Builders of machine tools need an AC servo motor for feed axes. It turns ball screws, belts and gearboxes through a clamping coupling, starts and stops all day, and holds position without losing its place when the power is off. It works among coolant, oil mist and chips, with no fan. Production is 20,000 motors a year.

The motor bolts to an existing machine face by four M8 screws fitted from the motor's side, with washers 16 mm across. An existing amplifier of the 200 V class supplies it and provides overload protection, emergency stop and dynamic braking. The amplifier also gives 5 V and a 3.6 V battery supply for position sensing. No holding brake is needed. The machine's cables end in MIL-C-5015 plugs, arrangement 22-23 for power and 20-29 for signals, and both must plug in from the same side.

| Need | Target or limit |
|---|---|
| Rated output | 1.5 kW: 7.16 N m at 2,000 r/min, at 9 A |
| Peak torque | 21.6 N m, at 27 A |
| Top speed | 3,000 r/min |
| Shaft load | 980 N radial at the tip, 490 N axial either way |
| Bearing life at both loads, 2,000 r/min | 6,000 h or more |
| Rotor inertia | 20 × 10⁻⁴ kg m² at most |
| Detent torque, unpowered | 0.15 N m peak to peak at most |
| Position | absolute, 100,000 steps a turn or more, turns counted with power off |
| Flange | 130 square, 165 across corners; 110 h7 pilot, 3 high; 9 mm holes on a 145 circle |
| Shaft end | plain, 24 h6, 50 usable, tip 55 from the face |
| Length behind the face | 190 mm at most |
| Height above the axis, without plugs | 125 mm at most |
| Mass | 10 kg at most |
| Surroundings | IP65, air up to 40 °C |

**Design reasoning**

**Torque within 190 mm**

The flange fixes the cross-section, so my first choice is how to split the torque between rotor diameter and length. I take a permanent-magnet synchronous machine with a 77 mm stator bore and a 72 mm stack. At the same shear stress in the gap, torque goes with diameter squared times length. A 60 mm bore would need a 119 mm stack and push the rear from 170 to about 217 mm, past the limit. An 85 mm bore would shorten the stack to 59 mm, but inertia would rise from about 18 to 22 × 10⁻⁴ kg m², which is also over.

I choose twelve slots and eight poles, with one coil on each tooth. A distributed winding has longer end turns. Ten poles would give more torque per ampere and less detent, but they pull the stator oval and raise the frequency at 3,000 r/min from 200 to 250 Hz, which the sheets pay for in loss. I stay with eight and deal with the detent in the magnets.

The magnets are 5.9 mm thick, with 1.05 mm from their crowns to the bore. Warm, with 1.2 T remanence, they put 1.2 × 5.9 / 6.95 = 1.0 T in the gap. Flux per pole is 2 × 1.0 × 0.0385 × 0.072 / 4 = 1.39 mWb. Four coils of 22 turns in series make 88 turns a phase. With winding and skew factors of 0.866 and 0.966, they link 0.102 Wb. Torque at 9 A is then 1.5 × 4 × 0.102 × 12.7 = 7.8 N m, which leaves about 0.6 N m for seal drag and iron loss. At 27 A it is 23.4 N m before saturation. At 3,000 r/min the winding generates 157 V between lines; with its drop under load, still to be worked out, it must stay below the 200 V supply.

The wire is 1.3 mm copper, so 9 A is 6.8 A/mm². A phase has 18 m of it, or 0.23 ohm cold, and the three lose about 75 W when hot. The motor's own surface, roughly 0.08 m², sheds only about 50 W at a 60 K rise. The rest, with the iron loss, has to leave through the flange, so the machine's face is part of the cooling.

**Iron, insulation and detent**

Stator and rotor sheets are 0.5 mm M400-50A, 144 of each. The rotor's sheet comes out of the stator's bore in the same die, so one strip feeds both. The die stacks them, and they are baked into packs. Teeth are 10.5 mm wide and carry about 1.6 T; the yoke reaches about 1.75 T.

Each tooth has a moulded PBT insulator whose legs run unbroken through the slots and end in a cap in front of the iron, so no joint lies inside a slot. A four-layer ring board behind the coils joins them in star. It replaces hand-laid links and gives each phase and the star point a layer.

Twelve slots and eight poles give 24 detent waves a turn, 15 degrees apart. I split the magnets into two rings of eight and offset them by 7.5 degrees, which cancels that wave. The rotor's keyway lies 3.75 degrees off a pole, so turning half the sheets over gives the offset from one stamping. The next wave, 48 a turn, survives the offset. The magnets' 20.8 mm width, matched to the 5.2 mm slot mouths, has to cancel it, so that width must be ground closely.

Bonding alone could let a magnet go. At 3,000 r/min each 31 g magnet pulls outward with about 104 N, so resin-glass tape is wound over them. It carries about 11 MPa from this. Its outside is 75.6 mm, which leaves a 0.7 mm running gap.

**A frame that holds the stator when hot**

A cast barrel would need draft: 1.5 degrees over 111 mm is 2.9 mm a side, nearly the whole 3.5 mm side wall. I extrude the housing in 6063-T6 instead, saw it and bore it in one chucking. Its corner recesses keep 8.7 mm from the M8 screws' axes, enough for the 16 mm washers. The brackets carry hubs, ribs and bosses, which suits die casting in A380 at 20,000 a year, with the fits turned afterwards. Four M5 tie bolts clamp the brackets to the housing, outside the sealed room.

The stator is shrunk in with 0.2 mm interference. At 100 °C the aluminium outgrows the steel by 0.11 mm, and with the bore at its upper limit 0.055 mm remains. That still grips with over 300 N m against 21.6. Cold, the housing's mean hoop stress is at most 0.2/120 × 70,000 = 117 MPa. I estimate 130 MPa in the thinnest wall.

**Shaft loads**

The bearing centres are 113.5 mm apart and the tip is 69.5 mm beyond the front one. So 980 N at the tip puts 1,580 N on the front bearing and 600 N on the rear. With 490 N axial and 129 N of preload the front one sees 0.56 × 1,580 + 1.8 × 619 = 2.0 kN. A 6206, rated 19.5 kN, lasts (19.5/2.0)³ = 927 million turns, or 7,700 h at 2,000 r/min. A 6205, rated about 14 kN, would last under 4,000 h. The 6206's grease may fail sooner in the heat, so its life must be worked out before release.

The front bearing takes thrust both ways, between collar and circlip on the shaft and between shoulder and screwed retainer in the bracket. The frame outgrows the shaft by about 0.1 mm over the span when 80 K warmer, so the rear 6204 floats against a wave spring. An O-ring in its seat keeps the outer ring from creeping.

The C45 shaft is most stressed at the undercut behind the 24 mm end, 23.6 mm across: 49 N m there gives 38 MPa in bending, and peak torque adds 8 MPa in shear. Even tripled by the notch they combine to about 120 MPa, under half of the roughly 250 MPa that C45 bears in reversed bending.

**Position, kept through a power cut**

A 17-bit glass disc gives 131,072 steps. Two optical sensors on opposite sides read it, so run-out cancels in their mean. A ring magnet and two magnetic latches count turns on the battery. Of the electronics, the model has only the bare board and its socket yet; sensors, latches and circuit must still be chosen and drawn. The disc's carrier sits on a 1:10 taper, because a cylindrical sliding fit has play. The board stands on a moulded spacer centred in the rear bracket. I estimate 105 °C in this room at rated load, so the electronics must be 125 °C grades.

**Cables and sealing**

Both receptacles face up, the power one on a die-cast terminal box and the encoder's on its cover. The phase leads lie in loops, so the receptacle can stand 40 mm above the box while its crimped contacts click in. The earth lead is the longest and ends on a bare spot of the housing, on a screw that holds nothing else. The encoder harness lies in an S, so the cover can stand 80 mm off while the plug goes in.

O-rings seal both brackets and the cover, flat gaskets the box and receptacles, bonded washers the retainer's screws, and a 30 × 45 × 7 lip seal the shaft.

**Assembly and service**

The wound stator drops into the housing at 170 °C from the rear, guided by a dog-point screw in a notch in its rim. The rotor, already carrying the front bracket, goes in from the front on a fixture that resists the magnets. Then come the rear bracket, tie bolts, box and leads, encoder and cover, and last the lip seal and nameplate. The seal can be replaced from the front, and the encoder by taking off its cover. After encoder work the magnetic offset must be measured and stored again.

**Check against the brief**

| Target | Verdict |
|---|---|
| 7.16 N m at 2,000 r/min, 9 A | to be tested; 7.8 N m calculated in the gap, heating open |
| 21.6 N m at 27 A | to be tested; 23.4 before saturation |
| 3,000 r/min | to be tested; 157 V generated |
| 980 N radial, 490 N axial | met; about 120 MPa in the notched shaft against 250, and 1.6 kN static on the 6206 against 11 |
| Bearing life 6,000 h | met for fatigue by calculation, 7,700 h; not shown for the grease |
| Inertia 20 × 10⁻⁴ | met, about 18 |
| Detent 0.15 N m | to be tested; about 0.1 estimated |
| Absolute, 100,000 steps | not shown until sensors and latches are in the model; the disc gives 131,072 |
| Flange, shaft end, plugs | met (flange 130 and 165, pilot 109.98 × 3, 9 mm holes on 145, shaft 23.99 with its tip at 55, both plugs upward), except that the shaft's undercut and chamfer leave 47 of the 50 mm at full diameter |
| 190 mm behind the face | met, 170 |
| 125 mm above the axis | met, 111 |
| 10 kg | met, about 9 |
| IP65, 40 °C air | to be tested, but missed by the encoder's plug and socket: about 105 °C against their 85 °C |

Several weak spots stay open. Rated torque has only 9% in hand and depends on a flange that conducts heat: the winding's temperature must be calculated, and the buyer asked how much heat the machine's face can take. The encoder runs hot, and its plug and socket are rated for only 85 °C. Those two I can't accept: before release they must give way to a pair that is rated for 125 °C and fits under the cover. The detent depends on the magnets' ground width. The guiding notch leaves the stator's yoke only about 4.6 mm deep, and saturated, at one place. A field calculation must cover both, and saturation at 27 A; if the detent is too high, the width's tolerance or the notch must shrink.

Nor can I accept the short shaft end: before release it must grow by 2.6 mm, and the flange's face and pilot must move forward by as much, because the circlip leaves the seal no room to move back. That makes 173 mm behind the face and, with the longer overhang, a bearing life of about 7,600 h. The model has none of these changes yet: it still shows the 85 °C plug and socket, the short shaft end, and the flange's face and pilot in their old place.

design.py (build123d, millimetres) builds the pieces and their assembly, and ends with product, the parts list, where each made piece names the folder of its shop programs. Its other words: bodies: what moves as one, the first standing still; joins: how the copies of a body hold; joints: a tree, each at 0 in the pose drawn; cables: drawn only; order: each copy with the way it comes from, and how far; show: about six seconds of the product at work; stands: false if it is held, hung or bolted down; mounted: what a wall, door or bench holds; part_of: the larger machine; carries: the load of its use; yearly: how many are made in a year; spec: the ratings, loads, sizes and flows of such a product; drives: what moves each axis; tools: tool points with their payload; tolerances: datums, sizes and fits that matter, by piece. Part 1 of 2:

FILE: design.py
"""AC servo motor: 130 mm flange, 1.5 kW, 7.16 N m at 2,000 r/min, 12 slots, 8 poles, absolute encoder.

Pieces on the motor's axis are built along z, shaft end toward +z, receptacles toward +y.
Stations (names that end in _Z) count from the mounting face.
"""

from math import atan2, cos, degrees, hypot, radians, sin, sqrt, tan

from build123d import *


# ---- Flange and shaft end: IEC 60072 style, 145 bolt circle, 110 h7 pilot, 24 h6 shaft
FLANGE, FLANGE_CORNERS, FLANGE_T, FLANGE_BOSS = 130, 165, 12, 15
MOUNT_PCD, MOUNT_D = 145, 9
PILOT_D, PILOT_H = 109.98, 3
SHAFT_D, SHAFT_TIP_Z, SHAFT_USABLE = 23.99, 55, 50
AXIS_HEIGHT = FLANGE / 2

# ---- Shop allowances
STOCK = 0.5  # machining stock on die castings
DRAFT, BLEND = 1.5, 0.6  # on castings and mouldings
LEAD = 0.5  # lead-in chamfers
SPIGOT_PLAY, SPIGOT_BAND = 0.01, (0, 0.025)  # off the diameter of the brackets' spigots, which centre the rotor: H7/j6
COVER_PLAY = 0.08  # off the diameter of the cover's spigot: H7/f7
PITCH = {3: 0.5, 4: 0.7, 5: 0.8}
CLEAR = {3: 3.4, 4: 4.5, 5: 5.5}
PLAIN_WASHER, SPRING_WASHER, TOOTHED_WASHER = (9, 4.3, 0.8), (7.6, 4.1, 0.9), (8, 4.3, 1)  # M4, as tightened

# ---- Housing
HOUSING_Z, HOUSING_L = -16, 111
HOUSING_W, HOUSING_H, BAND, RECESS_R = 127, 130, 85, 9
GROOVE_FIRST, GROOVE_PITCH, GROOVE_W, GROOVE_DEPTH, GROOVES = 24.8, 6, 3.3, 2, 3
REAR_Z = HOUSING_Z - HOUSING_L
RAW_BORE, FRONT_REGISTER, STATOR_SEAT, REAR_REGISTER = 116.5, 118, 120, 121
REGISTER_L = 6
TIE_A, TIE_B = 33, 58.5
TIE_L, TIE_THREAD_L, TIE_WIRE = 130, 22, 4.5  # M5, rolled on a pitch-diameter shank
TIE_WASHER = (9, 5.3, 0.6)
TIES = [(TIE_A, TIE_B), (-TIE_B, TIE_A), (-TIE_A, -TIE_B), (TIE_B, -TIE_A)]
VOIDS = TIES + [(-x, y) for x, y in TIES]  # the spare four even out the walls
DOWEL_AT, DOWEL_D, DOWEL_L, DOWEL_DEPTH = (TIE_A, -TIE_B), 5, 8, 4
DOWEL_HOLE = DOWEL_D - 0.02
LAND_D, LAND_FLAT, LAND_BOSS_D = 125.2, 46, 8.4  # what bears on the housing's ends

# ---- Spigots and their O-rings
SPIGOT_L, SPIGOT_WALL = 5.5, 3.2
CORD, GLAND_W, GLAND_DEPTH, GLAND_FROM = 1.5, 2, 1.15, 1.8

# ---- Front bracket and bearing 6206
FRONT_BEARING = (30, 62, 16)
FRONT_BEARING_Z = -6.5
BEARING_BACK_Z = FRONT_BEARING_Z - FRONT_BEARING[2]
HUB_END_Z = BEARING_BACK_Z + 0.3  # the outer ring, 16 +0/-0.12 wide, stands 0.13 proud at least, so that the retainer clamps it
FRONT_WALL_Z, FRONT_WALL = -1, 4
LIP_SEAL = (30, 45, 7)  # DIN 3760 A
SEAL_THROAT_D, BEARING_RELIEF_D = 42, 55
RETAINER_D, RETAINER_BORE, RETAINER_T, RETAINER_PCD = 76, 55, 3, 69
RETAINER_PEG_R, RETAINER_PEG_D, RETAINER_PEG_H, RETAINER_PEG_HOLE = 34, 3, 1.5, 3.2  # two half-sheared pegs centre and clock it on the hub
BONDED_SEAL = (7.5, 3.6, 1)  # under each retainer screw
RIB_T, FRONT_RIB_Z, POCKET_DEPTH = 3, -13, 8.5

# ---- Rear bracket and bearing 6204; depths count from the housing's rear end
REAR_GAP, REAR_PLATE = 1, 3
BASE_DEPTH = 13  # the encoder's base
REAR_BEARING, REAR_BEARING_TOP = (20, 47, 14), 6
REAR_SEAT_D = REAR_BEARING[1] + 0.02  # G6: the outer ring floats
CREEP_GLAND_D, CREEP_GLAND_AT = 49.5, -1  # an O-ring centres the outer ring in the warm seat and keeps it from creeping
SPRING_ROOM, SHAFT_HOLE_D = 2, 22
COVER_SPIGOT_D, COVER_SPIGOT_L, SPACER_SEAT_D = 72, 5, 65
BASE_Z = REAR_Z - BASE_DEPTH

# ---- Encoder cover; depths count from its joint face
OCTAGON_FLATS, OCTAGON_CORNERS, COVER_FLANGE_T = 80, 93, 7
COVER_L, COVER_D, COVER_END_D, COVER_WALL = 30, 78.6, 75.4, 3
EAR_PCD, EAR_FIRST, EAR_D, EAR_T = 91, 34, 9, 2.5
TOWER_W, TOWER_TOP, TOWER_UNDER = 37, 60, 41
SHOULDER_X, RELIEF_Y = 28, 8  # between a shoulder by the tower and the side flat, the flange is cut back round the first screw

# ---- Receptacles: MIL-C-5015 box-mount, shell 22 (1 3/8-18 UNEF) and shell 20 (1 1/4-18 UNEF)
POWER = dict(z=-101.5, top=111, seat=90, flange=41.3, holes=31.75, thread=34.9, nose=32.4, bore=30, insert=27, pin=2.4, pin_top=15.5, barrel=1.7)
SIGNAL = dict(z=-150.5, top=81.5, seat=TOWER_TOP, flange=38, holes=29.4, thread=31.75, nose=29.7, bore=26.7, insert=24, pin=1.6, pin_top=15, barrel=1.6)
SHELL_FLANGE_T, SHELL_TAIL, CUP_L, BARREL_SWELL, THREAD_PITCH = 2.5, 7, 4, 1.35, 25.4 / 18
GASKET_T, GASKET_GAP = 1, 0.8  # squeezed by a fifth
POWER_PIN_R, SIGNAL_PIN_R, SIGNAL_INNER_R = 8.2, 8.7, 4.2

# ---- Terminal box; x counts from the power receptacle's centre
BOX_H = POWER["seat"] - HOUSING_H / 2
BOX_FOOT = dict(rear=-21, corner=30.5, nose=32.2, half=20.6, r=4)
BOX_TOP = dict(rear=-20.3, corner=26, nose=28, half=19.8, r=2.5)
BOX_ROOM, BOX_FLOOR = 34, 4.5
BOX_GASKET, BOX_GASKET_WINDOW = 37, 32  # a frame, which fills a third of its recess and bulges inward
LEAD_HOLE_X, LEAD_HOLE_D, COLLAR_BORE, COLLAR_L = -7, 16, 12, 3
BOX_SCREWS, BOX_FOOT_D = [(0, 11.5), (0, -11.5)], 7.4  # a foot under each, so that they clamp metal on metal
EARTH_AT, EARTH_WINDOW_W, EARTH_WINDOW_L = (10, 8), 10.4, 17  # the lug lies on the housing, through a window in the box's floor
BOX_SPOT, EARTH_SPOT = (8.2, 0.5), (9, 0.2)  # spot faces, masked against the paint: across, deep
STATOR_SCREW_AT = (5, 0)

# ---- Stator
SLOTS, SHEET, SHEETS = 12, 0.5, 144
STACK_Z, STACK_L = -30, SHEET * SHEETS
STACK_MID_Z = STACK_Z - STACK_L / 2
STATOR_FIT = 0.2  # the H7 seat outgrows the stack by 0.11 at 100 C, which leaves 0.055 at least; cold, the housing bears about 100 MPa
STATOR_D, STATOR_BORE = STATOR_SEAT + STATOR_FIT, 77
TOOTH_W, SLOT_MOUTH, TIP_BACK, SLOT_BOTTOM, SLOT_BOTTOM_HALF = 10.5, 5.2, 40.1, 53.2, 12.2  # the insulators overhang the tips: 2.5 of creepage
FIRST_TOOTH = 22  # degrees from the top: the phase leads pass between two coil starts
DOG_D, DOG_L, STATOR_SCREW_L = 2.5, 2, 6  # ISO 4028 M4
NOTCH_W, NOTCH_DEPTH = DOG_D + 0.1, 1.5  # in the rim: it runs along the stator screw's dog point as the stack goes in
WIRE, ENAMEL, WIRE_PITCH = 1.3, 0.03, 1.38  # grade 1 winding wire
TURNS = (8, 8, 6)  # by layer; the short one leaves the winder's needle a 3 mm lane
LINER, BARREL_HALF, CHEEK_HALF, CHEEK_H, CHEEK_T = 0.95, 6.25, 9, 14.5, 1.9
LAP, CAP_RISE = 2.5, 3  # an insulator's legs run right through the slots and stand out into its cap: 3.4 of creepage, 2.9 on a stack that is 0.5 long
TAB_W, TAB_H, TAB_HOLE = 2.8, 4, 3.6  # the insulators' tabs pilot the connection board before the wire ends reach it
CROSSING_RISE, START_RISE, START_BEND_R = 0.8, 1.2, 2
COIL_HALF = BARREL_HALF + WIRE_PITCH / 2
COIL_INNER = TIP_BACK + 0.1 + LINER + WIRE_PITCH / 2
COIL_START = (COIL_HALF, COIL_INNER + (TURNS[0] - 1) * WIRE_PITCH + 2 * START_BEND_R)
COIL_END = (-COIL_HALF - (len(TURNS) - 1) * WIRE_PITCH, COIL_INNER + (TURNS[0] - TURNS[-1]) * WIRE_PITCH)
BOARD_T, RING_D, RING_BORE, RING_HOLE = 1.6, 118, 73, 1.7
RING_Z = STACK_Z - STACK_L - CHEEK_H
PHASE_PADS = [(-5.6, 55.7), (0, 56), (5.6, 55.7)]  # these and the coil starts' pads keep over 2.5 from the earthed housing

# ---- Rotor
POLES, SKEW = 8, 7.5
CORE_FLATS, CORE_BORE = 63, 34
MAGNET_W, MAGNET_D, GLUE = 20.8, 74.9, 0.05  # the skew cancels the cogging's first wave, and this width, ground to 0.05, its second
SLEEVE_T, SLEEVE_RESIN, END_RING_T = 0.35, 0.02, 3
KEY_W, KEY_H, KEY_L, KEYSEAT, KEYWAY = 10, 8, 70, 5, 3.3  # DIN 6885 A
COLLAR_D, NECK_D = 38, 26
STUB_D, STUB_TAPER = 11, 1 / 10  # at its shoulder; the taper centres the disc carrier without play
CIRCLIP_GROOVE_D, CIRCLIP_GROOVE_W, CIRCLIP_T = 28.6, 1.6, 1.5  # DIN 471, 30 mm shaft
JOURNAL_FIT, CORE_FIT = 0.01, 0.04
STUB_Z, SHAFT_END_Z = -136, -146

# ---- Encoder
CARRIER_SOCKET, CARRIER_FLOOR, CARRIER_HUB_D, CARRIER_D, CARRIER_PLATE = 5, 3, 16, 32, 2
CARRIER_DRAW = 0.5  # between the floor and the shaft's end, so that the screw draws the taper tight
PIN_D, PIN_L, PIN_R = 2, 6, 3.8  # clocks the carrier in a slot that is in line with the rotor's key
PIN_HOLE, PIN_SLOT_W, PIN_SLOT_L, PIN_SLOT_FLOOR = PIN_D - 0.02, PIN_D + 0.03, 4.5, PIN_R - PIN_D / 2 - 0.2
DISC_D, DISC_BORE, DISC_T, TRACK_R = 44, 18, 1, 19
DISC_FLOAT = 0.1  # room round the boss to centre the tracks, optically, to 0.005
DISC_LAND_D, DISC_BOND = 25, 0.2  # the glass lies dry on this land; the gap outside it takes an elastic bond, as the carrier outgrows the glass
RING_MAGNET = (12, 6, 2)  # sunk in its pocket, so that the latches lie beyond the reversed field over its bore
SPACER_H, SPACER_WALL, BOARD_D, BOARD_PCD = 14.5, 2, 66, 58
GATE_FLAT = 0.5  # on the spacer's rim: it keeps the gate's stub clear of the register
PEG_D, SPACER_KEY_HOLE = 1.9, (2.1, 2)  # across, deep
BOARD_Z = BASE_Z - SPACER_H
SOCKET_Y, SOCKET_PITCH, SOCKET_WAYS = -14, 1.25, 10

NAMEPLATE = (60, 36, 0.2)


def polar(r, angle):
    return r * cos(radians(angle)), r * sin(radians(angle))


def turned_by(point, angle):
    return polar(hypot(*point), degrees(atan2(point[1], point[0])) + angle)


def slope(depth, angle=DRAFT):
    return abs(depth) * tan(radians(angle))


def square(side):
    return [(sx * side / 2, sy * side / 2) for sx, sy in ((1, 1), (-1, 1), (-1, -1), (1, -1))]


MOUNTS = [polar(MOUNT_PCD / 2, 45 + 90 * k) for k in range(4)]
RETAINER_SCREWS = [polar(RETAINER_PCD / 2, 45 + 90 * k) for k in range(4)]
RETAINER_PEGS = [polar(RETAINER_PEG_R, 180 * k) for k in range(2)]
EARS = [polar(EAR_PCD / 2, EAR_FIRST + 120 * k) for k in range(3)]
BOARD_SCREWS = [polar(BOARD_PCD / 2, a) for a in (20, 150, 270)]  # uneven, so that spacer and board fit one way only
BOARD_PEGS = [polar(BOARD_PCD / 2 + 1.5, a) for a in (-10, 190)]
SPACER_KEY = BOARD_PEGS[0]  # a peg under the spacer clocks it to the bracket
TEETH = [FIRST_TOOTH + 360 / SLOTS * k for k in range(SLOTS)]
POWER_PINS = [polar(POWER_PIN_R, -90 + 360 / 7 * (1 - k)) for k in range(7)] + [(0, 0)]  # A to H
SIGNAL_WAYS = [  # across the harness: contact, signal, radius and angle in the insert
    ("D", "MRR", SIGNAL_PIN_R, -90), ("C", "MR", SIGNAL_PIN_R, -60), ("B", "MDR", SIGNAL_PIN_R, -30), ("F", "BAT", SIGNAL_PIN_R, -150), ("R", "GND", SIGNAL_INNER_R, -130),
    ("A", "MD", SIGNAL_PIN_R, 0), ("G", "GND", SIGNAL_PIN_R, 180), ("N", "CHASSIS", SIGNAL_INNER_R, 0), ("S", "+5V", SIGNAL_INNER_R, 130), ("M", "CNT", SIGNAL_PIN_R, 30)]
SIGNAL_PINS = [polar(r, angle) for _, _, r, angle in SIGNAL_WAYS]
SIGNAL_BLANKS = [polar(SIGNAL_PIN_R, a) for a in (60, 90, 120, 150, -120)] + [polar(SIGNAL_INNER_R, a) for a in (65, -65)]


# ---------------------------------------------------------------- sketches

def outline(corners, plane=Plane.XY):
    """A closed outline through (x, y) or (x, y, corner radius)."""
    with BuildSketch(plane) as sketch:
        with BuildLine():
            Polyline(*[c[:2] for c in corners], close=True)
        make_face()
        for x, y, r in (c for c in corners if len(c) > 2):
            fillet(sketch.vertices().sort_by_distance((x, y, 0))[0], r)
    return sketch.sketch


def section(corners):
    """A half section (radius, z) to revolve about z."""
    return outline(corners, Plane.XZ)


def body_corners(w, h, band, edge_r):
    """The frame's cross: four flats, and a recess at each corner for the mounting bolts."""
    quarter = [(w / 2, band / 2, edge_r), (band / 2, band / 2, RECESS_R), (band / 2, h / 2, edge_r)]
    return mirrored(quarter)


def mirrored(quarter):
    half = quarter + [(-x, y, *r) for x, y, *r in quarter[::-1]]
    return half + [(-x, -y, *r) for x, y, *r in half]


def housing_corners():
    quarter, top = body_corners(HOUSING_W, HOUSING_H, BAND, 1)[:3], HOUSING_H / 2
    for k in reversed(range(GROOVES)):
        x = GROOVE_FIRST + k * GROOVE_PITCH
        quarter += [(x + GROOVE_W / 2, top, 0.5), (x + GROOVE_W / 2 - 0.5, top - GROOVE_DEPTH, 0.8),
                    (x - GROOVE_W / 2 + 0.5, top - GROOVE_DEPTH, 0.8), (x - GROOVE_W / 2, top, 0.5)]
    return mirrored(quarter)


def land(z):
    with BuildSketch(Plane.XY.offset(z)) as sketch:
        Circle(LAND_D / 2)
        RectangleRounded(LAND_FLAT, HOUSING_H - 1.2, 1)
        with Locations(*VOIDS):
            Circle(LAND_BOSS_D / 2)
        with Locations(*[(0.93 * x, 0.93 * y) for x, y in VOIDS]):
            Circle(LAND_BOSS_D / 2 + 1)
    return sketch.sketch


def octagon(z, grow=0):
    flat = OCTAGON_FLATS / 2 + grow
    end = (OCTAGON_CORNERS / 2 + grow) * sqrt(2) - flat
    return outline(mirrored([(flat, end, 3), (end, flat, 3)]), Plane.XY.offset(z))


def ears(z, grow=0):
    with BuildSketch(Plane.XY.offset(z)) as sketch:
        with PolarLocations(EAR_PCD / 2 - 3, len(EARS), EAR_FIRST):
            SlotCenterToCenter(6, EAR_D + 2 * grow)
    return sketch.sketch


def gland(d, z, way, play=SPIGOT_PLAY):
    """A spigot's outside from its shoulder at z, with the O-ring's groove."""
    r, near, far = (d - play) / 2, z + way * GLAND_FROM, z + way * (GLAND_FROM + GLAND_W)
    return [(r, z), (r, near), (d / 2 - GLAND_DEPTH, near), (d / 2 - GLAND_DEPTH, far), (r, far)]


def cone(d, length, draft=DRAFT):
    """Half section of a boss or core pin from z = 0, which narrows along its length."""
    return section([(0, 0), (d / 2, 0), (d / 2 - slope(length, draft), length), (0, length)])


def post(d, length, draft=DRAFT):
    with BuildPart() as part:
        revolve(cone(d, length, draft), Axis.Z)
    return part.part


def tap_depths(d, engaged):
    """Depth of the thread and of the drilled hole for a screw that goes in so far."""
    return engaged + 1.6 * PITCH[d], engaged + 3.3 * PITCH[d]


def tapped(d, engaged):
    """A blind tapped hole down from z = 0, ending in the point of a 140 degree drill."""
    (thread, hole), core = tap_depths(d, engaged), (d - PITCH[d]) / 2
    with BuildPart() as part:
        revolve(section([(0, 0), (d / 2, 0), (d / 2, -thread), (core, -thread), (core, -hole), (0, -hole - slope(core, 20))]), Axis.Z)
    return part.part


def blind(d, depth):
    """A drilled hole down from z = 0, with the point of a 140 degree drill."""
    with BuildPart() as part:
        revolve(section([(0, 0), (d / 2, 0), (d / 2, -depth), (0, -depth - slope(d / 2, 20))]), Axis.Z)
    return part.part


def facing(z, down=False):
    return Plane((0, 0, z), x_dir=(1, 0, 0), z_dir=(0, 0, -1 if down else 1))


def at(points, z, down=False):
    return [Location((x, y, z), (180 * down, 0, 0)) for x, y in points]


# ---------------------------------------------------------------- frame

HOUSING_BORE = [(FRONT_REGISTER / 2 + LEAD, 0), (FRONT_REGISTER / 2, -LEAD), (FRONT_REGISTER / 2, STACK_Z - HOUSING_Z), (STATOR_SEAT / 2, STACK_Z - HOUSING_Z),
                (STATOR_SEAT / 2, REGISTER_L + 2 - HOUSING_L), (REAR_REGISTER / 2, REGISTER_L - HOUSING_L), (REAR_REGISTER / 2, LEAD - HOUSING_L), (REAR_REGISTER / 2 + LEAD, -HOUSING_L)]


def housing_section():
    with BuildSketch() as sketch:
        add(outline(housing_corners()))
        Circle(RAW_BORE / 2, mode=Mode.SUBTRACT)
        with Locations(*VOIDS):
            Circle(CLEAR[5] / 2, mode=Mode.SUBTRACT)
    return sketch.sketch


def make_housing():
    top = Plane((0, HOUSING_H / 2, POWER["z"] - HOUSING_Z), x_dir=(0, 0, 1), z_dir=(0, 1, 0))
    with BuildPart() as part:
        extrude(housing_section(), amount=HOUSING_L, dir=(0, 0, -1))
        revolve(section([(0, 0), *HOUSING_BORE, (0, -HOUSING_L)]), Axis.Z, mode=Mode.SUBTRACT)
        with Locations(top):  # under the terminal box
            with Locations((LEAD_HOLE_X, 0)):
                CounterSinkHole(LEAD_HOLE_D / 2, LEAD_HOLE_D / 2 + LEAD, 10, 90)
            with Locations(*BOX_SCREWS, EARTH_AT, STATOR_SCREW_AT):
                Hole(4 / 2, 10)
            with Locations(EARTH_AT):
                Hole(EARTH_SPOT[0] / 2, EARTH_SPOT[1])
    return part.part


SEAL_FLOOR_Z = PILOT_H - LIP_SEAL[2]
FRONT_SPIGOT_Z = HOUSING_Z - SPIGOT_L
FRONT_FACE_CUT = [(FLANGE_CORNERS / 2 + 1, 0), (PILOT_D / 2, 0), (PILOT_D / 2, PILOT_H - LEAD), (PILOT_D / 2 - LEAD, PILOT_H)]
SEAL_SEAT_CUT = [(LIP_SEAL[1] / 2 + LEAD, PILOT_H), (LIP_SEAL[1] / 2, PILOT_H - 1), (LIP_SEAL[1] / 2, SEAL_FLOOR_Z), (SEAL_THROAT_D / 2, SEAL_FLOOR_Z)]
FRONT_SEAT_CUT = [(FRONT_BEARING[1] / 2 + LEAD, HUB_END_Z), (FRONT_BEARING[1] / 2, HUB_END_Z + LEAD), (FRONT_BEARING[1] / 2, FRONT_BEARING_Z), (BEARING_RELIEF_D / 2, FRONT_BEARING_Z),
                  (BEARING_RELIEF_D / 2, FRONT_BEARING_Z + 1), (SEAL_THROAT_D / 2, FRONT_BEARING_Z + 1), (SEAL_THROAT_D / 2, SEAL_FLOOR_Z)]


def flange_pockets():
    """The flange's corners are cored from the mounting face."""
    with BuildPart() as part:
        with BuildSketch(mode=Mode.PRIVATE) as field:
            Rectangle(FLANGE - 6.4, FLANGE - 6.4)
            Circle(FLANGE_CORNERS / 2 - 3.5, mode=Mode.INTERSECT)
            Circle(PILOT_D / 2 + 2.8, mode=Mode.SUBTRACT)
            with Locations(*MOUNTS):
                Circle(MOUNT_D / 2 + 4.5, mode=Mode.SUBTRACT)
            with Locations(*TIES, DOWEL_AT):
                Circle(5, mode=Mode.SUBTRACT)
            with PolarLocations(FLANGE / 2, 4):
                Rectangle(20, RIB_T, mode=Mode.SUBTRACT)
            with PolarLocations(MOUNT_PCD / 2 - 10, 4, 45):
                Rectangle(20, RIB_T, mode=Mode.SUBTRACT)
        with BuildSketch(facing(STOCK)):
            for face in field.faces().filter_by(lambda face: face.area > 30):
                add(Face(face.outer_wire().offset_2d(-1.2).offset_2d(1.2)))
        extrude(amount=-POCKET_DEPTH - STOCK, taper=2)
        fillet(part.edges().group_by(Axis.Z)[0], 0.6)
    return part.part


def cast_front_bracket():
    ring, seat, seal, inside = FRONT_REGISTER / 2, FRONT_BEARING[1] / 2, LIP_SEAL[1] / 2, FRONT_WALL_Z - FRONT_WALL
    nose, hub_end, spigot_end, throat = PILOT_H + STOCK, HUB_END_Z - STOCK, FRONT_SPIGOT_Z - STOCK, SEAL_THROAT_D / 2 - STOCK
    with BuildPart() as part:
        with BuildSketch(facing(STOCK)) as flange:
            Rectangle(FLANGE, FLANGE)
            Circle(FLANGE_CORNERS / 2, mode=Mode.INTERSECT)
            fillet(flange.vertices(), 2)
        extrude(amount=-FLANGE_BOSS - STOCK, taper=DRAFT)
        with BuildPart(mode=Mode.SUBTRACT):  # the boss behind the flange follows the housing
            with Locations((0, 0, -FLANGE_T - 2)):
                Box(2 * FLANGE, 2 * FLANGE, 4)
            extrude(outline(body_corners(HOUSING_W - 1, FLANGE + 10, BAND - 1, 1.5), facing(-FLANGE_T)), amount=4, dir=(0, 0, -1), taper=DRAFT, mode=Mode.SUBTRACT)
        fillet(part.edges().filter_by_position(Axis.Z, -FLANGE_BOSS - 0.1, 0.1 - FLANGE_T), BLEND)
        extrude(land(-FLANGE_BOSS), amount=FLANGE_BOSS - STOCK + HOUSING_Z, dir=(0, 0, 1))
        Cylinder(ring - 2, 2 * FLANGE, mode=Mode.SUBTRACT)
        revolve(section([  # pilot, front wall, bearing hub and spigot
            (throat, SEAL_FLOOR_Z + STOCK), (seal - 0.7, SEAL_FLOOR_Z + STOCK), (seal - 0.4, nose), (seal + 4, nose), (seal + 4.4, FRONT_WALL_Z, 1.5),
            (PILOT_D / 2 - 4.4, FRONT_WALL_Z, 1.5), (PILOT_D / 2 - 4, nose), (PILOT_D / 2 + 0.4, nose), (PILOT_D / 2 + 0.6, STOCK), (ring + 0.7, STOCK),
            (ring + 0.7, HOUSING_Z - STOCK), (ring + 0.4, spigot_end), (ring - SPIGOT_WALL, spigot_end), (ring - SPIGOT_WALL - 0.7, inside, 2),
            (seat + 4.4, inside, 2), (seat + 3.7, hub_end), (seat - 0.2, hub_end), (seat - 0.8, FRONT_BEARING_Z - STOCK),
            (BEARING_RELIEF_D / 2 - 0.4, FRONT_BEARING_Z - STOCK), (BEARING_RELIEF_D / 2 - 0.5, FRONT_BEARING_Z + 1 - STOCK), (throat + 0.2, FRONT_BEARING_Z + 1 - STOCK)]), Axis.Z)
        with BuildSketch(facing(inside + 1)):
            with PolarLocations((seat + ring) / 2, 8):
                Rectangle(ring - seat - 3, RIB_T + 0.4)
        extrude(amount=FRONT_RIB_Z - inside - 1, taper=2)
        fillet(part.edges(Select.NEW), BLEND)
        with Locations(*at(RETAINER_SCREWS + RETAINER_PEGS, inside + 1, down=True)):
            add(post(7.8, inside + 1 - hub_end))
        fillet(part.edges(Select.NEW), BLEND)
        with Locations(*at(RETAINER_SCREWS, FRONT_WALL_Z, down=True)):
            add(post(BONDED_SEAL[0] + 0.8, BONDED_SEAL[2], 5), mode=Mode.SUBTRACT)
        with Locations(*at(MOUNTS, STOCK, down=True)):
            add(post(MOUNT_D - 0.5, FLANGE_T + STOCK, 2), mode=Mode.SUBTRACT)
        with Locations(*at([*TIES, DOWEL_AT], STOCK, down=True)):
            add(post(3.8, 11, 2), mode=Mode.SUBTRACT)
        add(flange_pockets(), mode=Mode.SUBTRACT)
    return part.part


def make_front_bracket():
    spigot = gland(FRONT_REGISTER, HOUSING_Z, -1)
    r, out = spigot[0][0], FLANGE_CORNERS / 2 + 1
    with BuildPart() as part:
        add(cast_front_bracket())
        revolve(section([*FRONT_FACE_CUT, *SEAL_SEAT_CUT, (0, SEAL_FLOOR_Z), (0, 10), (out, 10)]), Axis.Z, mode=Mode.SUBTRACT)
        revolve(section([(out, HOUSING_Z), *spigot, (r, FRONT_SPIGOT_Z + 1), (r - LEAD, FRONT_SPIGOT_Z), (45, FRONT_SPIGOT_Z), (45, HUB_END_Z),
                         *FRONT_SEAT_CUT, (0, SEAL_FLOOR_Z), (0, -30), (out, -30)]), Axis.Z, mode=Mode.SUBTRACT)
        with Locations(*MOUNTS):
            Hole(MOUNT_D / 2, FLANGE_BOSS)
        with Locations(*RETAINER_SCREWS):
            Hole(CLEAR[3] / 2, 30)
        with Locations(*at(RETAINER_PEGS, HUB_END_Z, down=True)):
            add(blind(RETAINER_PEG_HOLE, RETAINER_PEG_H + 1), mode=Mode.SUBTRACT)
            CounterSinkHole(RETAINER_PEG_HOLE / 2, RETAINER_PEG_HOLE / 2 + 0.3, 1, 90)
        with Locations(*TIES):
            Hole(5 / 2, 20)
        with Locations(DOWEL_AT):
            Hole(DOWEL_HOLE / 2, 20)
    return part.part


SPRING_FLOOR = REAR_BEARING_TOP - REAR_BEARING[2] - SPRING_ROOM
COVER_SCREW_L, BOARD_SCREW_L = 12, 25
COVER_ENGAGED = COVER_SCREW_L - EAR_T - PLAIN_WASHER[2] - SPRING_WASHER[2]
BOARD_ENGAGED = BOARD_SCREW_L - SPACER_H - BOARD_T
REAR_SEAT_CUT = [(REAR_SEAT_D / 2 + LEAD, REAR_BEARING_TOP), (REAR_SEAT_D / 2, REAR_BEARING_TOP - LEAD), (REAR_SEAT_D / 2, SPRING_FLOOR),
                 (SHAFT_HOLE_D / 2, SPRING_FLOOR), (SHAFT_HOLE_D / 2, -BASE_DEPTH)]
SPACER_SEAT_CUT = [(SPACER_SEAT_D / 2 + 0.3, -BASE_DEPTH - COVER_SPIGOT_L), (SPACER_SEAT_D / 2, 0.3 - BASE_DEPTH - COVER_SPIGOT_L), (SPACER_SEAT_D / 2, -BASE_DEPTH), (SHAFT_HOLE_D / 2, -BASE_DEPTH)]


def base_room():
    """The encoder's base is hollow from the motor's side."""
    with BuildPart() as part:
        with BuildSketch() as room:
            Rectangle(OCTAGON_FLATS - 6.6, OCTAGON_FLATS - 6.6)
            Circle(EAR_PCD / 2 - 4, mode=Mode.INTERSECT)
            fillet(room.vertices(), 4)
        extrude(amount=SPRING_FLOOR + 0.5, taper=3)
        fillet(part.edges().group_by(Axis.Z)[0], 1.2)
    return part.part


def cast_rear_bracket():
    ring, seat, nose, back = REAR_REGISTER / 2, REAR_BEARING[1] / 2, COVER_SPIGOT_D / 2, -REAR_GAP - REAR_PLATE
    base, room = -BASE_DEPTH - STOCK, OCTAGON_FLATS / 2 - 3.5
    with BuildPart() as part:
        extrude(outline(body_corners(HOUSING_W - 0.6, HOUSING_H - 0.6, BAND - 0.6, 1.5), facing(-REAR_GAP)), amount=REAR_PLATE, dir=(0, 0, -1), taper=DRAFT)
        fillet(part.edges().group_by(Axis.Z)[0], 0.6)
        extrude(land(-REAR_GAP), amount=REAR_GAP + STOCK, dir=(0, 0, 1))
        extrude(octagon(back, 0.25), amount=back - base, dir=(0, 0, -1), taper=DRAFT)
        extrude(ears(back, 0.25), amount=back - base, dir=(0, 0, -1), taper=DRAFT)
        fillet(part.faces().filter_by_position(Axis.Z, back - 0.01, back + 0.01)[0].inner_wires()[0].edges(), BLEND)
        revolve(section([(ring + 0.7, 0), (ring + 0.4, SPIGOT_L + STOCK), (0, SPIGOT_L + STOCK), (0, 0)]), Axis.Z)
        revolve(section([(0, 0), (ring - SPIGOT_WALL - 0.4, 0, 1.5), (ring - SPIGOT_WALL, SPIGOT_L + STOCK), (0, SPIGOT_L + STOCK)]), Axis.Z, mode=Mode.SUBTRACT)
        add(base_room(), mode=Mode.SUBTRACT)
        with Locations((0, 0, SPRING_FLOOR)):
            add(post(2 * seat + 8.4, REAR_BEARING_TOP + STOCK - SPRING_FLOOR))
        fillet(part.edges(Select.NEW), BLEND)
        revolve(section([(nose + 0.6, base), (nose + 0.4, base - COVER_SPIGOT_L), (SPACER_SEAT_D / 2 - 0.3, base - COVER_SPIGOT_L), (SPACER_SEAT_D / 2 - 0.6, base)]), Axis.Z)
        with BuildSketch(facing(SPRING_FLOOR)):  # ribs from the hub to the spigot
            with PolarLocations((seat + room) / 2 + 2, 4):
                Rectangle(room - seat, RIB_T + 0.6)
            with PolarLocations((seat + room) / 2 + 4, 4, 45):
                Rectangle(room - seat + 5, RIB_T + 0.6)
        extrude(amount=-SPRING_FLOOR, taper=2)
        fillet(part.edges(Select.NEW), BLEND)
        with BuildSketch(facing(0)):
            with PolarLocations((seat + ring) / 2, 8):
                Rectangle(ring - seat - 4, RIB_T + 0.6 - 2 * slope(SPRING_FLOOR, 2))
        extrude(amount=SPIGOT_L - 1.5, taper=2)
        with Locations(*at(BOARD_SCREWS, SPRING_FLOOR)):
            add(post(6.8, 11))
        revolve(section([(0, REAR_BEARING_TOP + STOCK), (seat - 0.2, REAR_BEARING_TOP + STOCK), (seat - 0.8, SPRING_FLOOR + STOCK, 0.8), (SHAFT_HOLE_D / 2 - 0.4, SPRING_FLOOR + STOCK),
                         (SHAFT_HOLE_D / 2 - 0.7, base), (0, base)]), Axis.Z, mode=Mode.SUBTRACT)
        with Locations(*at(EARS, base)):
            add(post(3, 8, 2), mode=Mode.SUBTRACT)
    return part.part


def make_rear_bracket():
    spigot, nose, out = gland(REAR_REGISTER, 0, 1), gland(COVER_SPIGOT_D, -BASE_DEPTH, -1, COVER_PLAY), FLANGE_CORNERS / 2
    r, s, end = spigot[0][0], nose[0][0], -BASE_DEPTH - COVER_SPIGOT_L
    with BuildPart() as part:
        add(cast_rear_bracket())
        revolve(section([(out, 0), *spigot, (r, SPIGOT_L - 1), (r - LEAD, SPIGOT_L), (45, SPIGOT_L), (45, REAR_BEARING_TOP), *REAR_SEAT_CUT, (0, -BASE_DEPTH), (0, 10), (out, 10)]), Axis.Z, mode=Mode.SUBTRACT)
        revolve(section([(out, -BASE_DEPTH), *nose, (s, end + 0.7), (s - 0.4, end), *SPACER_SEAT_CUT, (0, -BASE_DEPTH), (0, -25), (out, -25)]), Axis.Z, mode=Mode.SUBTRACT)
        with Locations((0, 0, CREEP_GLAND_AT)):
            Cylinder(CREEP_GLAND_D / 2, GLAND_W, mode=Mode.SUBTRACT)
        with Locations(*TIES):
            Hole(CLEAR[5] / 2, 6)
        with Locations(DOWEL_AT):
            Hole(DOWEL_HOLE / 2, 6)
        with Locations(*at(EARS, -BASE_DEPTH, down=True)):
            add(tapped(4, COVER_ENGAGED), mode=Mode.SUBTRACT)
        with Locations(*at(BOARD_SCREWS, -BASE_DEPTH, down=True)):
            add(tapped(3, BOARD_ENGAGED), mode=Mode.SUBTRACT)
        with Locations(*at([SPACER_KEY], -BASE_DEPTH, down=True)):
            add(blind(*SPACER_KEY_HOLE), mode=Mode.SUBTRACT)
    return part.part


TOWER_MID = SIGNAL["z"] - BASE_Z
TOWER_FRONT = TOWER_MID + TOWER_W / 2
TOWER_PLANE = Plane((0, TOWER_TOP, TOWER_MID), x_dir=(0, 0, 1), z_dir=(0, 1, 0))
SHELL_SCREW_L = 10
SHELL_ENGAGED = SHELL_SCREW_L - SHELL_FLANGE_T - GASKET_GAP


def wiring_room(plane, side, size):
    """A square room under a receptacle, with a screw boss in each corner."""
    with BuildSketch(plane) as room:
        Rectangle(side, side)
        with Locations(*square(size["holes"])):
            Circle(3.3, mode=Mode.SUBTRACT)
        fillet(room.vertices(), 1.8)
    return room.sketch


def tower_room():
    """Room for the receptacle's tail, and the harness's window into the cover."""
    with BuildPart() as part:
        extrude(wiring_room(TOWER_PLANE, TOWER_W - 6, SIGNAL), amount=TOWER_TOP - 28, dir=(0, -1, 0), taper=1.5)
        floor = [(TOWER_UNDER + 2.2, TOWER_FRONT), (TOWER_UNDER + 2.2, -COVER_FLANGE_T + 0.7, 1), (20, -COVER_FLANGE_T), (20, TOWER_FRONT)]  # over the register
        extrude(outline(floor, Plane.YZ), amount=TOWER_W, both=True, mode=Mode.SUBTRACT)
    return part.part


def cover_room():
    r = COVER_SPIGOT_D / 2
    with BuildPart() as part:
        revolve(section([(0, 0), (r + 0.7, 0), (r - 0.25, -1.2), (r - 0.45, -COVER_FLANGE_T), (COVER_END_D / 2 - COVER_WALL + 0.1, COVER_WALL - COVER_L, 1.5), (0, COVER_WALL - COVER_L)]), Axis.Z)
    return part.part


def flange_relief():
    r, depth = COVER_D / 2, COVER_FLANGE_T - EAR_T
    with BuildPart() as part:
        extrude(outline([(SHOULDER_X, RELIEF_Y), (2 * r, RELIEF_Y), (2 * r, 2 * r), (SHOULDER_X, 2 * r)], facing(-COVER_FLANGE_T)), amount=depth, dir=(0, 0, 1), taper=2)
        revolve(section([(0, -COVER_FLANGE_T), (r + 0.3, -COVER_FLANGE_T), (r + 0.3 + slope(depth, 2), -EAR_T), (0, -EAR_T)]), Axis.Z, mode=Mode.SUBTRACT)
    return part.part


def cast_encoder_cover():
    with BuildPart() as part:
        extrude(octagon(0), amount=COVER_FLANGE_T, dir=(0, 0, -1), taper=DRAFT)
        extrude(ears(0), amount=EAR_T, dir=(0, 0, -1), taper=DRAFT)
        with Locations(*at(EARS, -COVER_FLANGE_T)):
            add(post(EAR_D + 0.6, COVER_FLANGE_T - EAR_T, 2), mode=Mode.SUBTRACT)
        add(flange_relief(), mode=Mode.SUBTRACT)
        revolve(section([(0, -COVER_FLANGE_T), (COVER_D / 2, -COVER_FLANGE_T), (COVER_END_D / 2, -COVER_L, 1.5), (0, -COVER_L)]), Axis.Z)
        with BuildPart():  # the tower under the receptacle reaches forward over the base
            with BuildSketch(facing(TOWER_FRONT)):
                with Locations((0, TOWER_TOP + 5)):
                    Rectangle(TOWER_W + 0.6, 40, align=(Align.CENTER, Align.MAX))
            extrude(amount=-TOWER_W, taper=1)
            extrude(outline([(20, 0), (TOWER_UNDER - 0.3, 0), (TOWER_UNDER, TOWER_FRONT), (TOWER_TOP, TOWER_FRONT), (TOWER_TOP, -COVER_L), (70, -COVER_L), (70, 20), (20, 20)], Plane.YZ),
                    amount=TOWER_W, both=True, mode=Mode.SUBTRACT)
        add([cover_room(), tower_room()], mode=Mode.SUBTRACT)
    return part.part


def make_encoder_cover():
    with BuildPart() as part:
        add(cast_encoder_cover())
        Hole(COVER_SPIGOT_D / 2, COVER_SPIGOT_L + 1)
        with Locations(*EARS):
            Hole(CLEAR[4] / 2, EAR_T + 1)
        with Locations(TOWER_PLANE):
            with Locations(*square(SIGNAL["holes"])):
                add(tapped(3, SHELL_ENGAGED), mode=Mode.SUBTRACT)
    return part.part


def box_outline(z, rear, corner, nose, half, r):
    with BuildSketch(facing(z)) as sketch:
        with BuildLine():
            Polyline((corner, half), (rear, half), (rear, -half), (corner, -half))
            ThreePointArc((corner, -half), (nose, 0), (corner, half))
        make_face()
        fillet(sketch.vertices(), r)
    return sketch.sketch


def box_room():
    """The wiring room with its four screw bosses, and the holes through its floor."""
    with BuildPart() as part:
        extrude(wiring_room(facing(BOX_H), BOX_ROOM, POWER), amount=BOX_H - BOX_FLOOR, dir=(0, 0, -1), taper=2)
        fillet(part.edges().group_by(Axis.Z)[0], 0.6)
        with Locations((LEAD_HOLE_X, 0, 0)):
            add(collar_bore())
        with BuildSketch(facing(BOX_FLOOR)):
            with Locations((EARTH_AT[0], EARTH_AT[1] - (EARTH_WINDOW_L - EARTH_WINDOW_W) / 2)):
                SlotOverall(EARTH_WINDOW_L, EARTH_WINDOW_W, rotation=90)
        extrude(amount=GASKET_GAP - BOX_FLOOR, taper=4)
    return part.part


def nose_room():
    """The nose is cored from below."""
    with BuildPart() as part:
        with BuildSketch():
            with Locations((BOX_ROOM / 2 + 6, 0)):
                RectangleRounded(5.4, BOX_ROOM - 2, 2)
        extrude(amount=BOX_H - 4, taper=2)
        fillet(part.edges().group_by(Axis.Z)[-1], 0.8)
    return part.part


def collar_bore():
    r = COLLAR_BORE / 2
    with BuildPart() as part:
        revolve(section([(0, BOX_FLOOR), (r + 1.4, BOX_FLOOR), (r + 0.35, BOX_FLOOR - 1), (r, -COLLAR_L), (0, -COLLAR_L)]), Axis.Z)
    return part.part


def cast_terminal_box():
    collar = (LEAD_HOLE_D - 0.2) / 2
    with BuildPart() as part:
        loft([box_outline(0, **BOX_FOOT), box_outline(BOX_H, **BOX_TOP)], ruled=True)
        fillet(part.edges().group_by(Axis.Z)[-1], 0.6)
        with BuildSketch():  # the gasket's recess
            RectangleRounded(BOX_GASKET + 0.8, BOX_GASKET + 0.8, 3.4)
        extrude(amount=GASKET_GAP, taper=5, mode=Mode.SUBTRACT)
        with Locations(*at(BOX_SCREWS, GASKET_GAP, down=True)):
            add(post(BOX_FOOT_D, GASKET_GAP, 5))
        with Locations((LEAD_HOLE_X, 0, GASKET_GAP)):
            Cone(collar - 0.15, collar, COLLAR_L + GASKET_GAP, align=(Align.CENTER, Align.CENTER, Align.MAX))
        add([box_room(), nose_room()], mode=Mode.SUBTRACT)
    return part.part


def make_terminal_box():
    with BuildPart() as part:
        add(cast_terminal_box())
        with Locations(*at(square(POWER["holes"]), BOX_H)):
            add(tapped(3, SHELL_ENGAGED), mode=Mode.SUBTRACT)
        with Locations(*at(BOX_SCREWS, BOX_FLOOR)):
            CounterBoreHole(CLEAR[4] / 2, BOX_SPOT[0] / 2, BOX_SPOT[1], BOX_FLOOR)
    return part.part


def make_box_gasket():
    with BuildPart() as part:
        with BuildSketch():
            RectangleRounded(BOX_GASKET, BOX_GASKET, 3)
            RectangleRounded(BOX_GASKET_WINDOW, BOX_GASKET_WINDOW, 3, mode=Mode.SUBTRACT)
        extrude(amount=GASKET_T)
    return part.part


def make_nameplate():
    with BuildPart() as part:
        with BuildSketch():
            RectangleRounded(*NAMEPLATE[:2], 3)
        extrude(amount=NAMEPLATE[2])
    return part.part


def make_bearing_retainer():
    with BuildPart() as part:
        with BuildSketch():
            Circle(RETAINER_D / 2)
            Circle(RETAINER_BORE / 2, mode=Mode.SUBTRACT)
        extrude(amount=RETAINER_T)
        with Locations(*RETAINER_SCREWS):
            Hole(3 / 2, RETAINER_T)
        with BuildSketch(facing(RETAINER_T)):
            with Locations(*RETAINER_PEGS):
                Circle(RETAINER_PEG_D / 2)
        extrude(amount=RETAINER_PEG_H)
        with Locations(*RETAINER_PEGS):
            Hole(RETAINER_PEG_D / 2, RETAINER_PEG_H)
    return part.part


TIE_HEAD_D, TIE_HEAD_H, TIE_KEY, TIE_SOCKET = 8.5, 5, 4, 2.75  # as ISO 4762
KNURL_FROM, KNURL_DEPTH, KNURL_LINES = 0.8, 0.12, 40
TIE_HEAD = [(0, TIE_HEAD_H), (TIE_HEAD_D / 2 - 0.5, TIE_HEAD_H), (TIE_HEAD_D / 2, TIE_HEAD_H - 0.5), (TIE_HEAD_D / 2, 0), (TIE_WIRE / 2 + 0.2, 0), (TIE_WIRE / 2, -0.2)]
TIE_TIP = [(TIE_WIRE / 2, 0.6 - TIE_L), (TIE_WIRE / 2 - 0.35, -TIE_L), (0, -TIE_L)]


def make_tie_bolt():
    r, run_out = 5 / 2, TIE_THREAD_L - TIE_L
    with BuildPart() as part:
        revolve(section([*TIE_HEAD, (TIE_WIRE / 2, run_out), (r, run_out), (r, 1 - TIE_L), *TIE_TIP[1:]]), Axis.Z)
        with BuildSketch(facing(TIE_HEAD_H)):
            RegularPolygon(TIE_KEY / 2, 6, major_radius=False)
        extrude(amount=-TIE_SOCKET, mode=Mode.SUBTRACT)
        with BuildSketch(facing(KNURL_FROM)):  # straight knurl
            with PolarLocations(TIE_HEAD_D / 2, KNURL_LINES):
                RegularPolygon(2 * KNURL_DEPTH, 3)
        extrude(amount=TIE_HEAD_H, mode=Mode.SUBTRACT)
    return part.part


# ---------------------------------------------------------------- stator

def slot_corners():
    """The slot between the tooth on +y and the next one toward +x."""
    half, r = 180 / SLOTS, STATOR_BORE / 2
    mouth = lambda y: (y * tan(radians(half)) - SLOT_MOUTH / 2 / cos(radians(half)), y)
    side = [mouth(r - 3), (*mouth(TIP_BACK), 0.4), (TOOTH_W / 2, TIP_BACK, 0.3), (TOOTH_W / 2, SLOT_BOTTOM, 0.3), (SLOT_BOTTOM_HALF, SLOT_BOTTOM, 2)]
    return side + [(*turned_by((-x, y), -2 * half), *r) for x, y, *r in side[::-1]]


def notch_corners():
    """The notch lies at the top of the motor."""
    floor, half = STATOR_SEAT / 2 - NOTCH_DEPTH, NOTCH_W / 2
    return [(*turned_by((x, y), -FIRST_TOOTH), *r) for x, y, *r in ((half, floor + 3), (half, floor, 0.3), (-half, floor, 0.3), (-half, floor + 3))]


def make_stator_lamination():
    with BuildPart() as part:
        with BuildSketch():
            Circle(STATOR_D / 2)
            Circle(STATOR_BORE / 2, mode=Mode.SUBTRACT)
            slot = outline(slot_corners())
            with PolarLocations(0, SLOTS):
                add(slot, mode=Mode.SUBTRACT)
            add(outline(notch_corners()), mode=Mode.SUBTRACT)
        extrude(amount=SHEET)
    return part.part


CHEEK_IN, CHEEK_OUT, OUTER_HALF = TIP_BACK + 0.05, SLOT_BOTTOM - 0.05, SLOT_BOTTOM_HALF - 0.5
CHEEK_FACE, CHEEK_BACK = CHEEK_IN + LINER - CHEEK_T, CHEEK_OUT - LINER + CHEEK_T
INSULATOR_L = STACK_L + LAP
TAB_Y = CHEEK_FACE + CHEEK_T / 2
WINDOW_DRAFT = slope(CHEEK_BACK - CHEEK_FACE, 0.55)
NOSE_R, CAP_NOSE_R, NOSE_FLOOR = 4.85, 4, 1.4
CAP_HALF = 10  # the cap's outer cheek stands inside the front bracket's spigot


def cheek_sketch(face, back, half=OUTER_HALF):
    with BuildSketch() as sketch:
        with Locations((0, face)):
            Rectangle(2 * CHEEK_HALF, back - face, align=(Align.CENTER, Align.MIN))
        with Locations((0, back)):
            Rectangle(2 * half, 2 * CHEEK_T, align=(Align.CENTER, Align.MAX))
    return sketch.sketch


def winding_room(rise=0):
    """All round the barrel, between the cheeks; it widens outward for the draft."""
    low, high, wide = CHEEK_IN + LINER, CHEEK_OUT - LINER, 15
    give = slope(wide, 0.6)
    with BuildPart() as part:
        extrude(outline([(0, low), (wide, low - give), (wide, high + give), (0, high), (-wide, high + give), (-wide, low - give)], facing(-INSULATOR_L - 1)), amount=INSULATOR_L + CHEEK_H + TAB_H + 2, dir=(0, 0, 1))
        with BuildSketch(Plane.XZ):
            with Locations((0, rise)):
                Circle(BARREL_HALF)
                Rectangle(2 * BARREL_HALF, INSULATOR_L + rise + 2, align=(Align.CENTER, Align.MAX))
        extrude(amount=-STATOR_D, mode=Mode.SUBTRACT)
    return part.part


def tooth_room(nose_r, rise=0):
    """The window for the tooth, and the hollow of the barrel's nose; they widen toward the yoke."""
    ends = ((CHEEK_FACE, 0), (CHEEK_BACK, WINDOW_DRAFT))
    with BuildPart() as part:
        for y, give in ends:
            with BuildSketch(Plane.XZ.offset(-y)) as nose:
                with Locations((0, rise)):
                    Circle(nose_r + give)
                with Locations((0, NOSE_FLOOR - give)):
                    Rectangle(2 * TOOTH_W, TOOTH_W, align=(Align.CENTER, Align.MIN), mode=Mode.INTERSECT)
                fillet(nose.vertices(), 0.6)
        loft()
        for y, give in ends:
            with BuildSketch(Plane.XZ.offset(-y)):
                with Locations((0, give)):
                    Rectangle(TOOTH_W + 0.1 + 2 * give, INSULATOR_L + 1, align=(Align.CENTER, Align.MAX))
        loft()
    return part.part


def leg_ramps():
    """The legs' ends are ramped on the iron's side, to lead them into the slots."""
    top, ramp, wide = -INSULATOR_L + 1.5, 0.3, 15
    with BuildPart() as part:
        for y, way in ((CHEEK_IN, 1), (CHEEK_OUT, -1)):
            extrude(outline([(y, top), (y + way * ramp, -INSULATOR_L), (y, -INSULATOR_L)], Plane.YZ), amount=wide, both=True)
        for y, give in ((CHEEK_FACE, 0), (CHEEK_BACK, WINDOW_DRAFT)):
            half = TOOTH_W / 2 + 0.05 + give
            with BuildSketch(Plane.XZ.offset(-y)):
                add(outline([(half, top), (-half, top), (-half - ramp, -INSULATOR_L), (half + ramp, -INSULATOR_L)]))
        loft()
    return part.part


def leg_sockets():
    """Each takes a leg's end: the cap's plug stands inside the leg's web, and its cheeks behind the leg's flanges."""
    low, high, wide = CHEEK_IN - 0.05, CHEEK_OUT + 0.05, 15
    give = slope(wide - TOOTH_W / 2, 0.6)
    with BuildPart() as part:
        extrude(outline([(TOOTH_W / 2, low), (wide, low - give), (wide, high + give), (TOOTH_W / 2, high)], facing(-1)), amount=CAP_RISE + 1, dir=(0, 0, 1))
        mirror(about=Plane.YZ)
    return part.part

def make_tooth_insulator():
    """A bobbin without its front end. It sits on the stack's rear face, z = 0, and reaches down the tooth on +y."""
    with BuildPart() as part:
        extrude(cheek_sketch(CHEEK_IN, CHEEK_OUT), amount=INSULATOR_L, dir=(0, 0, -1))
        extrude(cheek_sketch(CHEEK_FACE, CHEEK_BACK), amount=CHEEK_H, dir=(0, 0, 1))  # thicker where they hold the end turns
        tip = CHEEK_H + TAB_H
        tab = [(TAB_W / 2, CHEEK_H), (TAB_W / 2, tip - 1.2), (TAB_W / 2 - 0.8, tip)]
        extrude(outline(tab + [(-x, z) for x, z in tab[::-1]], Plane.XZ.offset(-TAB_Y)), amount=CHEEK_T / 2, both=True)
        for room in (winding_room(), tooth_room(NOSE_R), leg_ramps()):
            add(room, mode=Mode.SUBTRACT)
        with Locations((-COIL_HALF, CHEEK_BACK - CHEEK_T / 2, START_RISE)):  # the way out for the coil's start, over a sill that keeps it off the iron
            Box(WIRE + 0.6, CHEEK_T + 0.4, CHEEK_H, align=(Align.CENTER, Align.CENTER, Align.MIN), mode=Mode.SUBTRACT)
    return part.part


def make_insulator_cap():
    """The bobbin's front end. It sits on the stack's front face, z = 0, over the tooth on +y."""
    with BuildPart() as part:
        extrude(cheek_sketch(CHEEK_FACE, CHEEK_BACK, CAP_HALF), amount=CHEEK_H, dir=(0, 0, 1))
        for room in (winding_room(CAP_RISE), tooth_room(CAP_NOSE_R, CAP_RISE), leg_sockets()):
            add(room, mode=Mode.SUBTRACT)
    return part.part


def coil_path():
    """The wire's centre line, as lines (two points) and arcs (three). Turns cross over at the rear end."""
    end, front, tip, r = STACK_L / 2, STACK_L / 2 + CAP_RISE, -STACK_L / 2 - CHEEK_H - BOARD_T - 1, START_BEND_R
    places = [(layer, k) for layer, count in enumerate(TURNS) for k in range(TURNS[0] - count, TURNS[0])[::1 if layer % 2 else -1]]
    turns = [(COIL_HALF + layer * WIRE_PITCH, COIL_INNER + k * WIRE_PITCH, layer) for layer, k in places]
    (x, y), z, cut = COIL_START, -end - START_RISE, r * (1 - sqrt(0.5))
    path = [[(x, y, tip), (x, y, z - 2 * r)], [(x, y, z - 2 * r), (x, y - cut, z - r - cut), (x, y - r, z - r)], [(x, y - r, z - r), (x, y - 2 * r + cut, z - r + cut), (x, y - 2 * r, z)]]
    for (a, y, layer), after in zip(turns, turns[1:] + [None]):
        path += [[(a, y, z), (a, y, front)], [(a, y, front), (0, y, front + a), (-a, y, front)]]
        z = -end - (layer + after[2]) * CROSSING_RISE if after else tip
        path.append([(-a, y, front), (-a, y, z)])
        if after:
            b, v, _ = after
            path.append([(-a, y, z), ((b - a) / 2, (y + v) / 2, z - hypot(a + b, v - y) / 2), (b, v, z)])
    return path


def make_coil():
    path = coil_path()
    with BuildPart() as part:
        with BuildLine() as wire:
            for points in path:
                (Line if len(points) == 2 else ThreePointArc)(*points)
        with BuildSketch(Plane(path[0][0])):
            Circle(WIRE / 2 + ENAMEL)
        sweep(path=wire.wire())
    return part.part


COIL_PADS = [(turned_by(COIL_START, a), turned_by(COIL_END, a)) for a in TEETH]
TABS = [turned_by((0, TAB_Y), a) for a in TEETH]


def make_connection_board():
    with BuildPart() as part:
        with BuildSketch():
            Circle(RING_D / 2)
            Circle(RING_BORE / 2, mode=Mode.SUBTRACT)
            with Locations(*[p for pair in COIL_PADS for p in pair], *PHASE_PADS):
                Circle(RING_HOLE / 2, mode=Mode.SUBTRACT)
            with Locations(*TABS):
                Circle(TAB_HOLE / 2, mode=Mode.SUBTRACT)
        extrude(amount=BOARD_T)
    return part.part


# ---------------------------------------------------------------- rotor

CORE_Z = STACK_Z + END_RING_T
CORE_END_Z = STACK_Z - STACK_L - END_RING_T
REAR_JOURNAL_Z = REAR_Z + REAR_BEARING_TOP
SEAL_LAND_D = FRONT_BEARING[0] - 0.04
STUB_SCREW_L = 12


def shaft_steps():
    """(diameter, from, to) of each step, tip first."""
    land_z, groove_z = SHAFT_TIP_Z - SHAFT_USABLE, FRONT_BEARING_Z + CIRCLIP_GROOVE_W
    return dict(end=(SHAFT_D, SHAFT_TIP_Z, land_z), seal=(SEAL_LAND_D, land_z, groove_z), groove=(CIRCLIP_GROOVE_D, groove_z, FRONT_BEARING_Z),
                front=(FRONT_BEARING[0] + JOURNAL_FIT, FRONT_BEARING_Z, BEARING_BACK_Z), collar=(COLLAR_D, BEARING_BACK_Z, CORE_Z), core=(CORE_BORE + CORE_FIT, CORE_Z, CORE_END_Z - 1),
                neck=(NECK_D, CORE_END_Z - 1, REAR_JOURNAL_Z), rear=(REAR_BEARING[0] + JOURNAL_FIT, REAR_JOURNAL_Z, STUB_Z), stub=(STUB_D, STUB_Z, SHAFT_END_Z))


RELIEF_W, RELIEF_DEPTH = 1.6, 0.2
SHAFT_RELIEFS = dict(end=-1, front=-1, core=1, rear=1, stub=1)  # the ground steps, and the side of their shoulder
SHAFT_CHAMFERS = dict(end=(1, 1, 1), seal=(1, 0.7, 2), core=(-1, 0.5, 1), neck=(-1, 0.5, 0.5), rear=(-1, 0.5, 1), stub=(-1, 0.5, 0.5))  # side, depth, length
CENTRE_D = 5


def stub_radius(z):
    return (STUB_D - STUB_TAPER * (STUB_Z - z)) / 2


def shaft_profile(reliefs=True, stock=0):
    points = []
    for name, (d, high, low) in shaft_steps().items():
        over = stock * (name in SHAFT_RELIEFS or name == "seal")
        radius = stub_radius if name == "stub" else lambda z: d / 2
        ends = {1: [(radius(high) + over, high)], -1: [(radius(low) + over, low)]}
        if name in SHAFT_CHAMFERS:
            side, deep, long = SHAFT_CHAMFERS[name]
            z = ends[side][0][1]
            crest = z - side * long * (over + deep) / deep
            ends[side] = [(radius(z) - deep, z), (radius(crest) + over, crest)][::side]
        if reliefs and name in SHAFT_RELIEFS:
            side = SHAFT_RELIEFS[name]
            z, root = ends[side][0][1], d / 2 - RELIEF_DEPTH
            edge = z - side * RELIEF_W
            ends[side] = [(root, z), (root, edge), (radius(edge) + over, edge)][::side]
        points += ends[1] + ends[-1]
    return points


def make_shaft():
    with BuildPart() as part:
        revolve(section([(0, SHAFT_TIP_Z - slope(CENTRE_D / 2, 60)), (CENTRE_D / 2, SHAFT_TIP_Z), *shaft_profile(), (0, SHAFT_END_Z)]), Axis.Z)
        with BuildSketch(Plane.XZ.offset(KEYSEAT - CORE_BORE / 2)):
            with Locations((0, STACK_MID_Z)):
                SlotOverall(KEY_L, KEY_W, rotation=90)
        extrude(amount=-KEY_H, mode=Mode.SUBTRACT)
        with BuildSketch(Plane.XZ.offset(-PIN_SLOT_FLOOR)):
            with Locations((0, SHAFT_END_Z)):
                SlotOverall(2 * PIN_SLOT_L, PIN_SLOT_W, rotation=90)
        extrude(amount=-STUB_D / 2, mode=Mode.SUBTRACT)
        with Locations(facing(SHAFT_END_Z, down=True)):
            add(tapped(3, STUB_SCREW_L - CARRIER_FLOOR), mode=Mode.SUBTRACT)
    return part.part


def core_corners():
    """Eight flats, with a nib between each two that locates the magnets."""
    flat, edge = CORE_FLATS / 2, MAGNET_W / 2 + 0.1
    pole = [(edge, flat + 0.8, 0.25), (edge, flat), (-edge, flat), (-edge, flat + 0.8, 0.25)]
    return [(*turned_by((x, y), SKEW / 2 + 360 / POLES * k), *r) for k in range(POLES) for x, y, *r in pole]


def keyway_corners():
    top = CORE_BORE / 2 + KEYWAY
    return [(KEY_W / 2 + 0.02, 10), (KEY_W / 2 + 0.02, top, 0.3), (-KEY_W / 2 - 0.02, top, 0.3), (-KEY_W / 2 - 0.02, 10)]


def make_rotor_lamination():
    """The keyway lies half the skew off a pole, so that the rear half of the stack, turned over, is offset by all of it."""
    with BuildPart() as part:
        with BuildSketch():
            add(outline(core_corners()))
            Circle(CORE_BORE / 2, mode=Mode.SUBTRACT)
            add(outline(keyway_corners()), mode=Mode.SUBTRACT)
        extrude(amount=SHEET)
    return part.part


def make_magnet():
    with BuildPart() as part:
        with BuildSketch():
            Circle(MAGNET_D / 2)
            with Locations((0, CORE_FLATS / 2 + GLUE)):
                Rectangle(MAGNET_W, MAGNET_D, align=(Align.CENTER, Align.MIN), mode=Mode.INTERSECT)
        extrude(amount=STACK_L / 2)
    return part.part


def make_end_ring():
    with BuildPart() as part:
        with BuildSketch():
            Circle(MAGNET_D / 2)
            Circle(CORE_BORE / 2, mode=Mode.SUBTRACT)
        extrude(amount=END_RING_T)
        chamfer(part.edges().filter_by(GeomType.CIRCLE).group_by(SortBy.RADIUS)[0].sort_by(Axis.Z)[-1], LEAD)
    return part.part


SLEEVE_L = STACK_L + 2 * END_RING_T
